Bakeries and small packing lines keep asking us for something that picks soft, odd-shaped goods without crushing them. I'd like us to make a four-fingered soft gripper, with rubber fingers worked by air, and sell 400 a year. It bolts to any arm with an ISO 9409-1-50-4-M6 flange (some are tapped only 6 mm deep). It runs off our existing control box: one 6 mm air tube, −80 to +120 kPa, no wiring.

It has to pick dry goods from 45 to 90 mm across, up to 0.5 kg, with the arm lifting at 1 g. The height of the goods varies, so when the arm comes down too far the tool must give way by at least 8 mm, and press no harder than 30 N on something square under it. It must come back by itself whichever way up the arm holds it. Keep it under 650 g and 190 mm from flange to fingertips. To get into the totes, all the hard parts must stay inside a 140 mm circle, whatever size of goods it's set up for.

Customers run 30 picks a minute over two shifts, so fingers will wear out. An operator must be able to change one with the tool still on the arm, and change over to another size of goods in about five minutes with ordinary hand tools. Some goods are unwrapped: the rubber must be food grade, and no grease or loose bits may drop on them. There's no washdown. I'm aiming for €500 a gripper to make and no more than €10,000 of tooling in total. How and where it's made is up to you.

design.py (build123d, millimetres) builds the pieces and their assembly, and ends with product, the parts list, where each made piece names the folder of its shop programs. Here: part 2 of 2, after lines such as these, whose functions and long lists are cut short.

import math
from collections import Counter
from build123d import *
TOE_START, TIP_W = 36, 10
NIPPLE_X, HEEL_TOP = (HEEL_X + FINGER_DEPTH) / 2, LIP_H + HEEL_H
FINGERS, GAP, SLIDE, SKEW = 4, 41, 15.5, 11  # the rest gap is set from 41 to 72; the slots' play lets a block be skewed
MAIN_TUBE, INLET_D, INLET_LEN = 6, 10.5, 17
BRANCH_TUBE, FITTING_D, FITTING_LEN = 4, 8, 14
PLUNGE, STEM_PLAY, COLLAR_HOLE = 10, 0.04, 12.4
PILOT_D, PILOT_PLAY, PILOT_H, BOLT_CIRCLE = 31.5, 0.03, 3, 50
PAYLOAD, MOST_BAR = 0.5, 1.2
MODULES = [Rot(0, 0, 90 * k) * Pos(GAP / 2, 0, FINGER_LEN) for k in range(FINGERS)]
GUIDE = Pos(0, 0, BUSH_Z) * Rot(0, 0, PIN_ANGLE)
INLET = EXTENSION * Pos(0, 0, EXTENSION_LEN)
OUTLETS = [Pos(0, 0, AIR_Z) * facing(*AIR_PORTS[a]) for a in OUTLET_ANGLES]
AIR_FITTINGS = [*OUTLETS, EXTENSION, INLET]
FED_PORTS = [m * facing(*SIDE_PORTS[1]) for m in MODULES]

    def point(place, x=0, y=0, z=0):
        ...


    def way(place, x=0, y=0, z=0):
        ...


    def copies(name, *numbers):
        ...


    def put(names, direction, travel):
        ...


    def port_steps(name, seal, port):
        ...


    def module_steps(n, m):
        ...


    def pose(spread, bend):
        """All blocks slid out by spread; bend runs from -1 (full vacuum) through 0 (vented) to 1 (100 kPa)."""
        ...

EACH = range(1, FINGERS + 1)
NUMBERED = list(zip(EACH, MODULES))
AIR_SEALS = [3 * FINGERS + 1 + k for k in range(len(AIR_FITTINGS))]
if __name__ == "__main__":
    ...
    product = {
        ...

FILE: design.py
        "order": [
            *({"group": f"module {n}", "steps": module_steps(n, m)} for n, m in NUMBERED),
            {"group": "hand", "steps": [{"put": ["Cross plate-1"]}, *(put([f"@module {n}"], [0, 0, -1], 20) for n in EACH),
                                        put(copies("Block screw", *range(1, 2 * FINGERS + 1)), [0, 0, 1], 25)]},
            {"group": "air block", "steps": [{"put": ["Air block-1"]}, *(step for name, seal, port in zip(
                [*copies("Outlet fitting", *EACH), "Inlet extension-1", "Inlet fitting-1"], AIR_SEALS, AIR_FITTINGS) for step in port_steps(name, seal, port))]},
            {"group": "guide", "steps": [{"put": ["Guide bush-1"]}, put(["Bush liner-1"], [0, 0, -1], 10), put(["Bush liner-2"], [0, 0, 1], 10),
                                         put(["Bush seal-1"], [0, 0, 1], 25), put(["Bush seal-2"], [0, 0, 1], 15),
                                         put(["Stem-1"], [0, 0, 1], 50), put(["Cross pin-1"], way(GUIDE, y=1), 25)]},
            {"put": ["@hand"]},
            put(["@guide"], [0, 0, 1], 25),
            put(["@air block"], [0, 0, 1], 70),
            put(["Collar-1"], [0, 0, 1], 60),
            put(copies("Plate screw", 1, 2, 3, 4), [0, 0, -1], 115),
            put(["Plunge spring-1"], [0, 0, -1], 90),
            put(["Bush cap-1"], [0, 0, -1], 85),
            put(["Wrist disc-1"], [0, 0, 1], 15),
            put(["Stem screw-1"], [0, 0, 1], 25),
            put(["Set screw-1"], way(GUIDE, y=1), 10),
            put(["Wrist dowel-1"], [0, 0, 1], 15),
            # The finished tool is bolted to the arm, with a long straight driver up the corners between the blocks
            put(copies("Wrist screw", 1, 2, 3, 4), [0, 0, -1], 25),
        ],
        "show": [
            {"move": pose(0, -1), "seconds": 0.7},
            {"move": pose(0, 0.5), "seconds": 0.7},
            {"move": pose(0, 0), "seconds": 0.3},
            {"move": pose(SLIDE, 0), "seconds": 0.7},
            {"move": pose(SLIDE, -1), "seconds": 0.6},
            {"move": {"plunge": PLUNGE}, "seconds": 0.5},
            {"move": pose(SLIDE, 1), "seconds": 1},
            {"move": {"plunge": 0}, "seconds": 0.7},
            {"move": pose(SLIDE, -1), "seconds": 0.7},
            {"move": pose(0, 0), "seconds": 0.6},
        ],
        "stands": False,
        "mounted": ["Wrist disc-1"],
        "part_of": "six-axis robot arm",
        "spec": {
            "grams": 500,
            "mates": [["Wrist disc-1", f"PCD {BOLT_CIRCLE}"]],
            "loads": [{"in": "Finger-1", "bar": MOST_BAR}, {"on": "Cross plate-1", "newtons": 2 * 9.81 * PAYLOAD, "way": [0, 0, -1]}],  # the payload, lifted at 1 g
            "flows": [
                *({"of": "air", "bar": MOST_BAR, "in": point(INLET, z=INLET_LEN - 2), "out": point(port, z=FITTING_LEN - 2), "bore": 2} for port in OUTLETS),
                *({"of": "air", "bar": MOST_BAR, "in": point(port, z=FITTING_LEN - 2), "out": point(m, NIPPLE_X, 0, -TOE_START), "bore": 2} for port, m in zip(FED_PORTS, MODULES)),
            ],
        },
    }
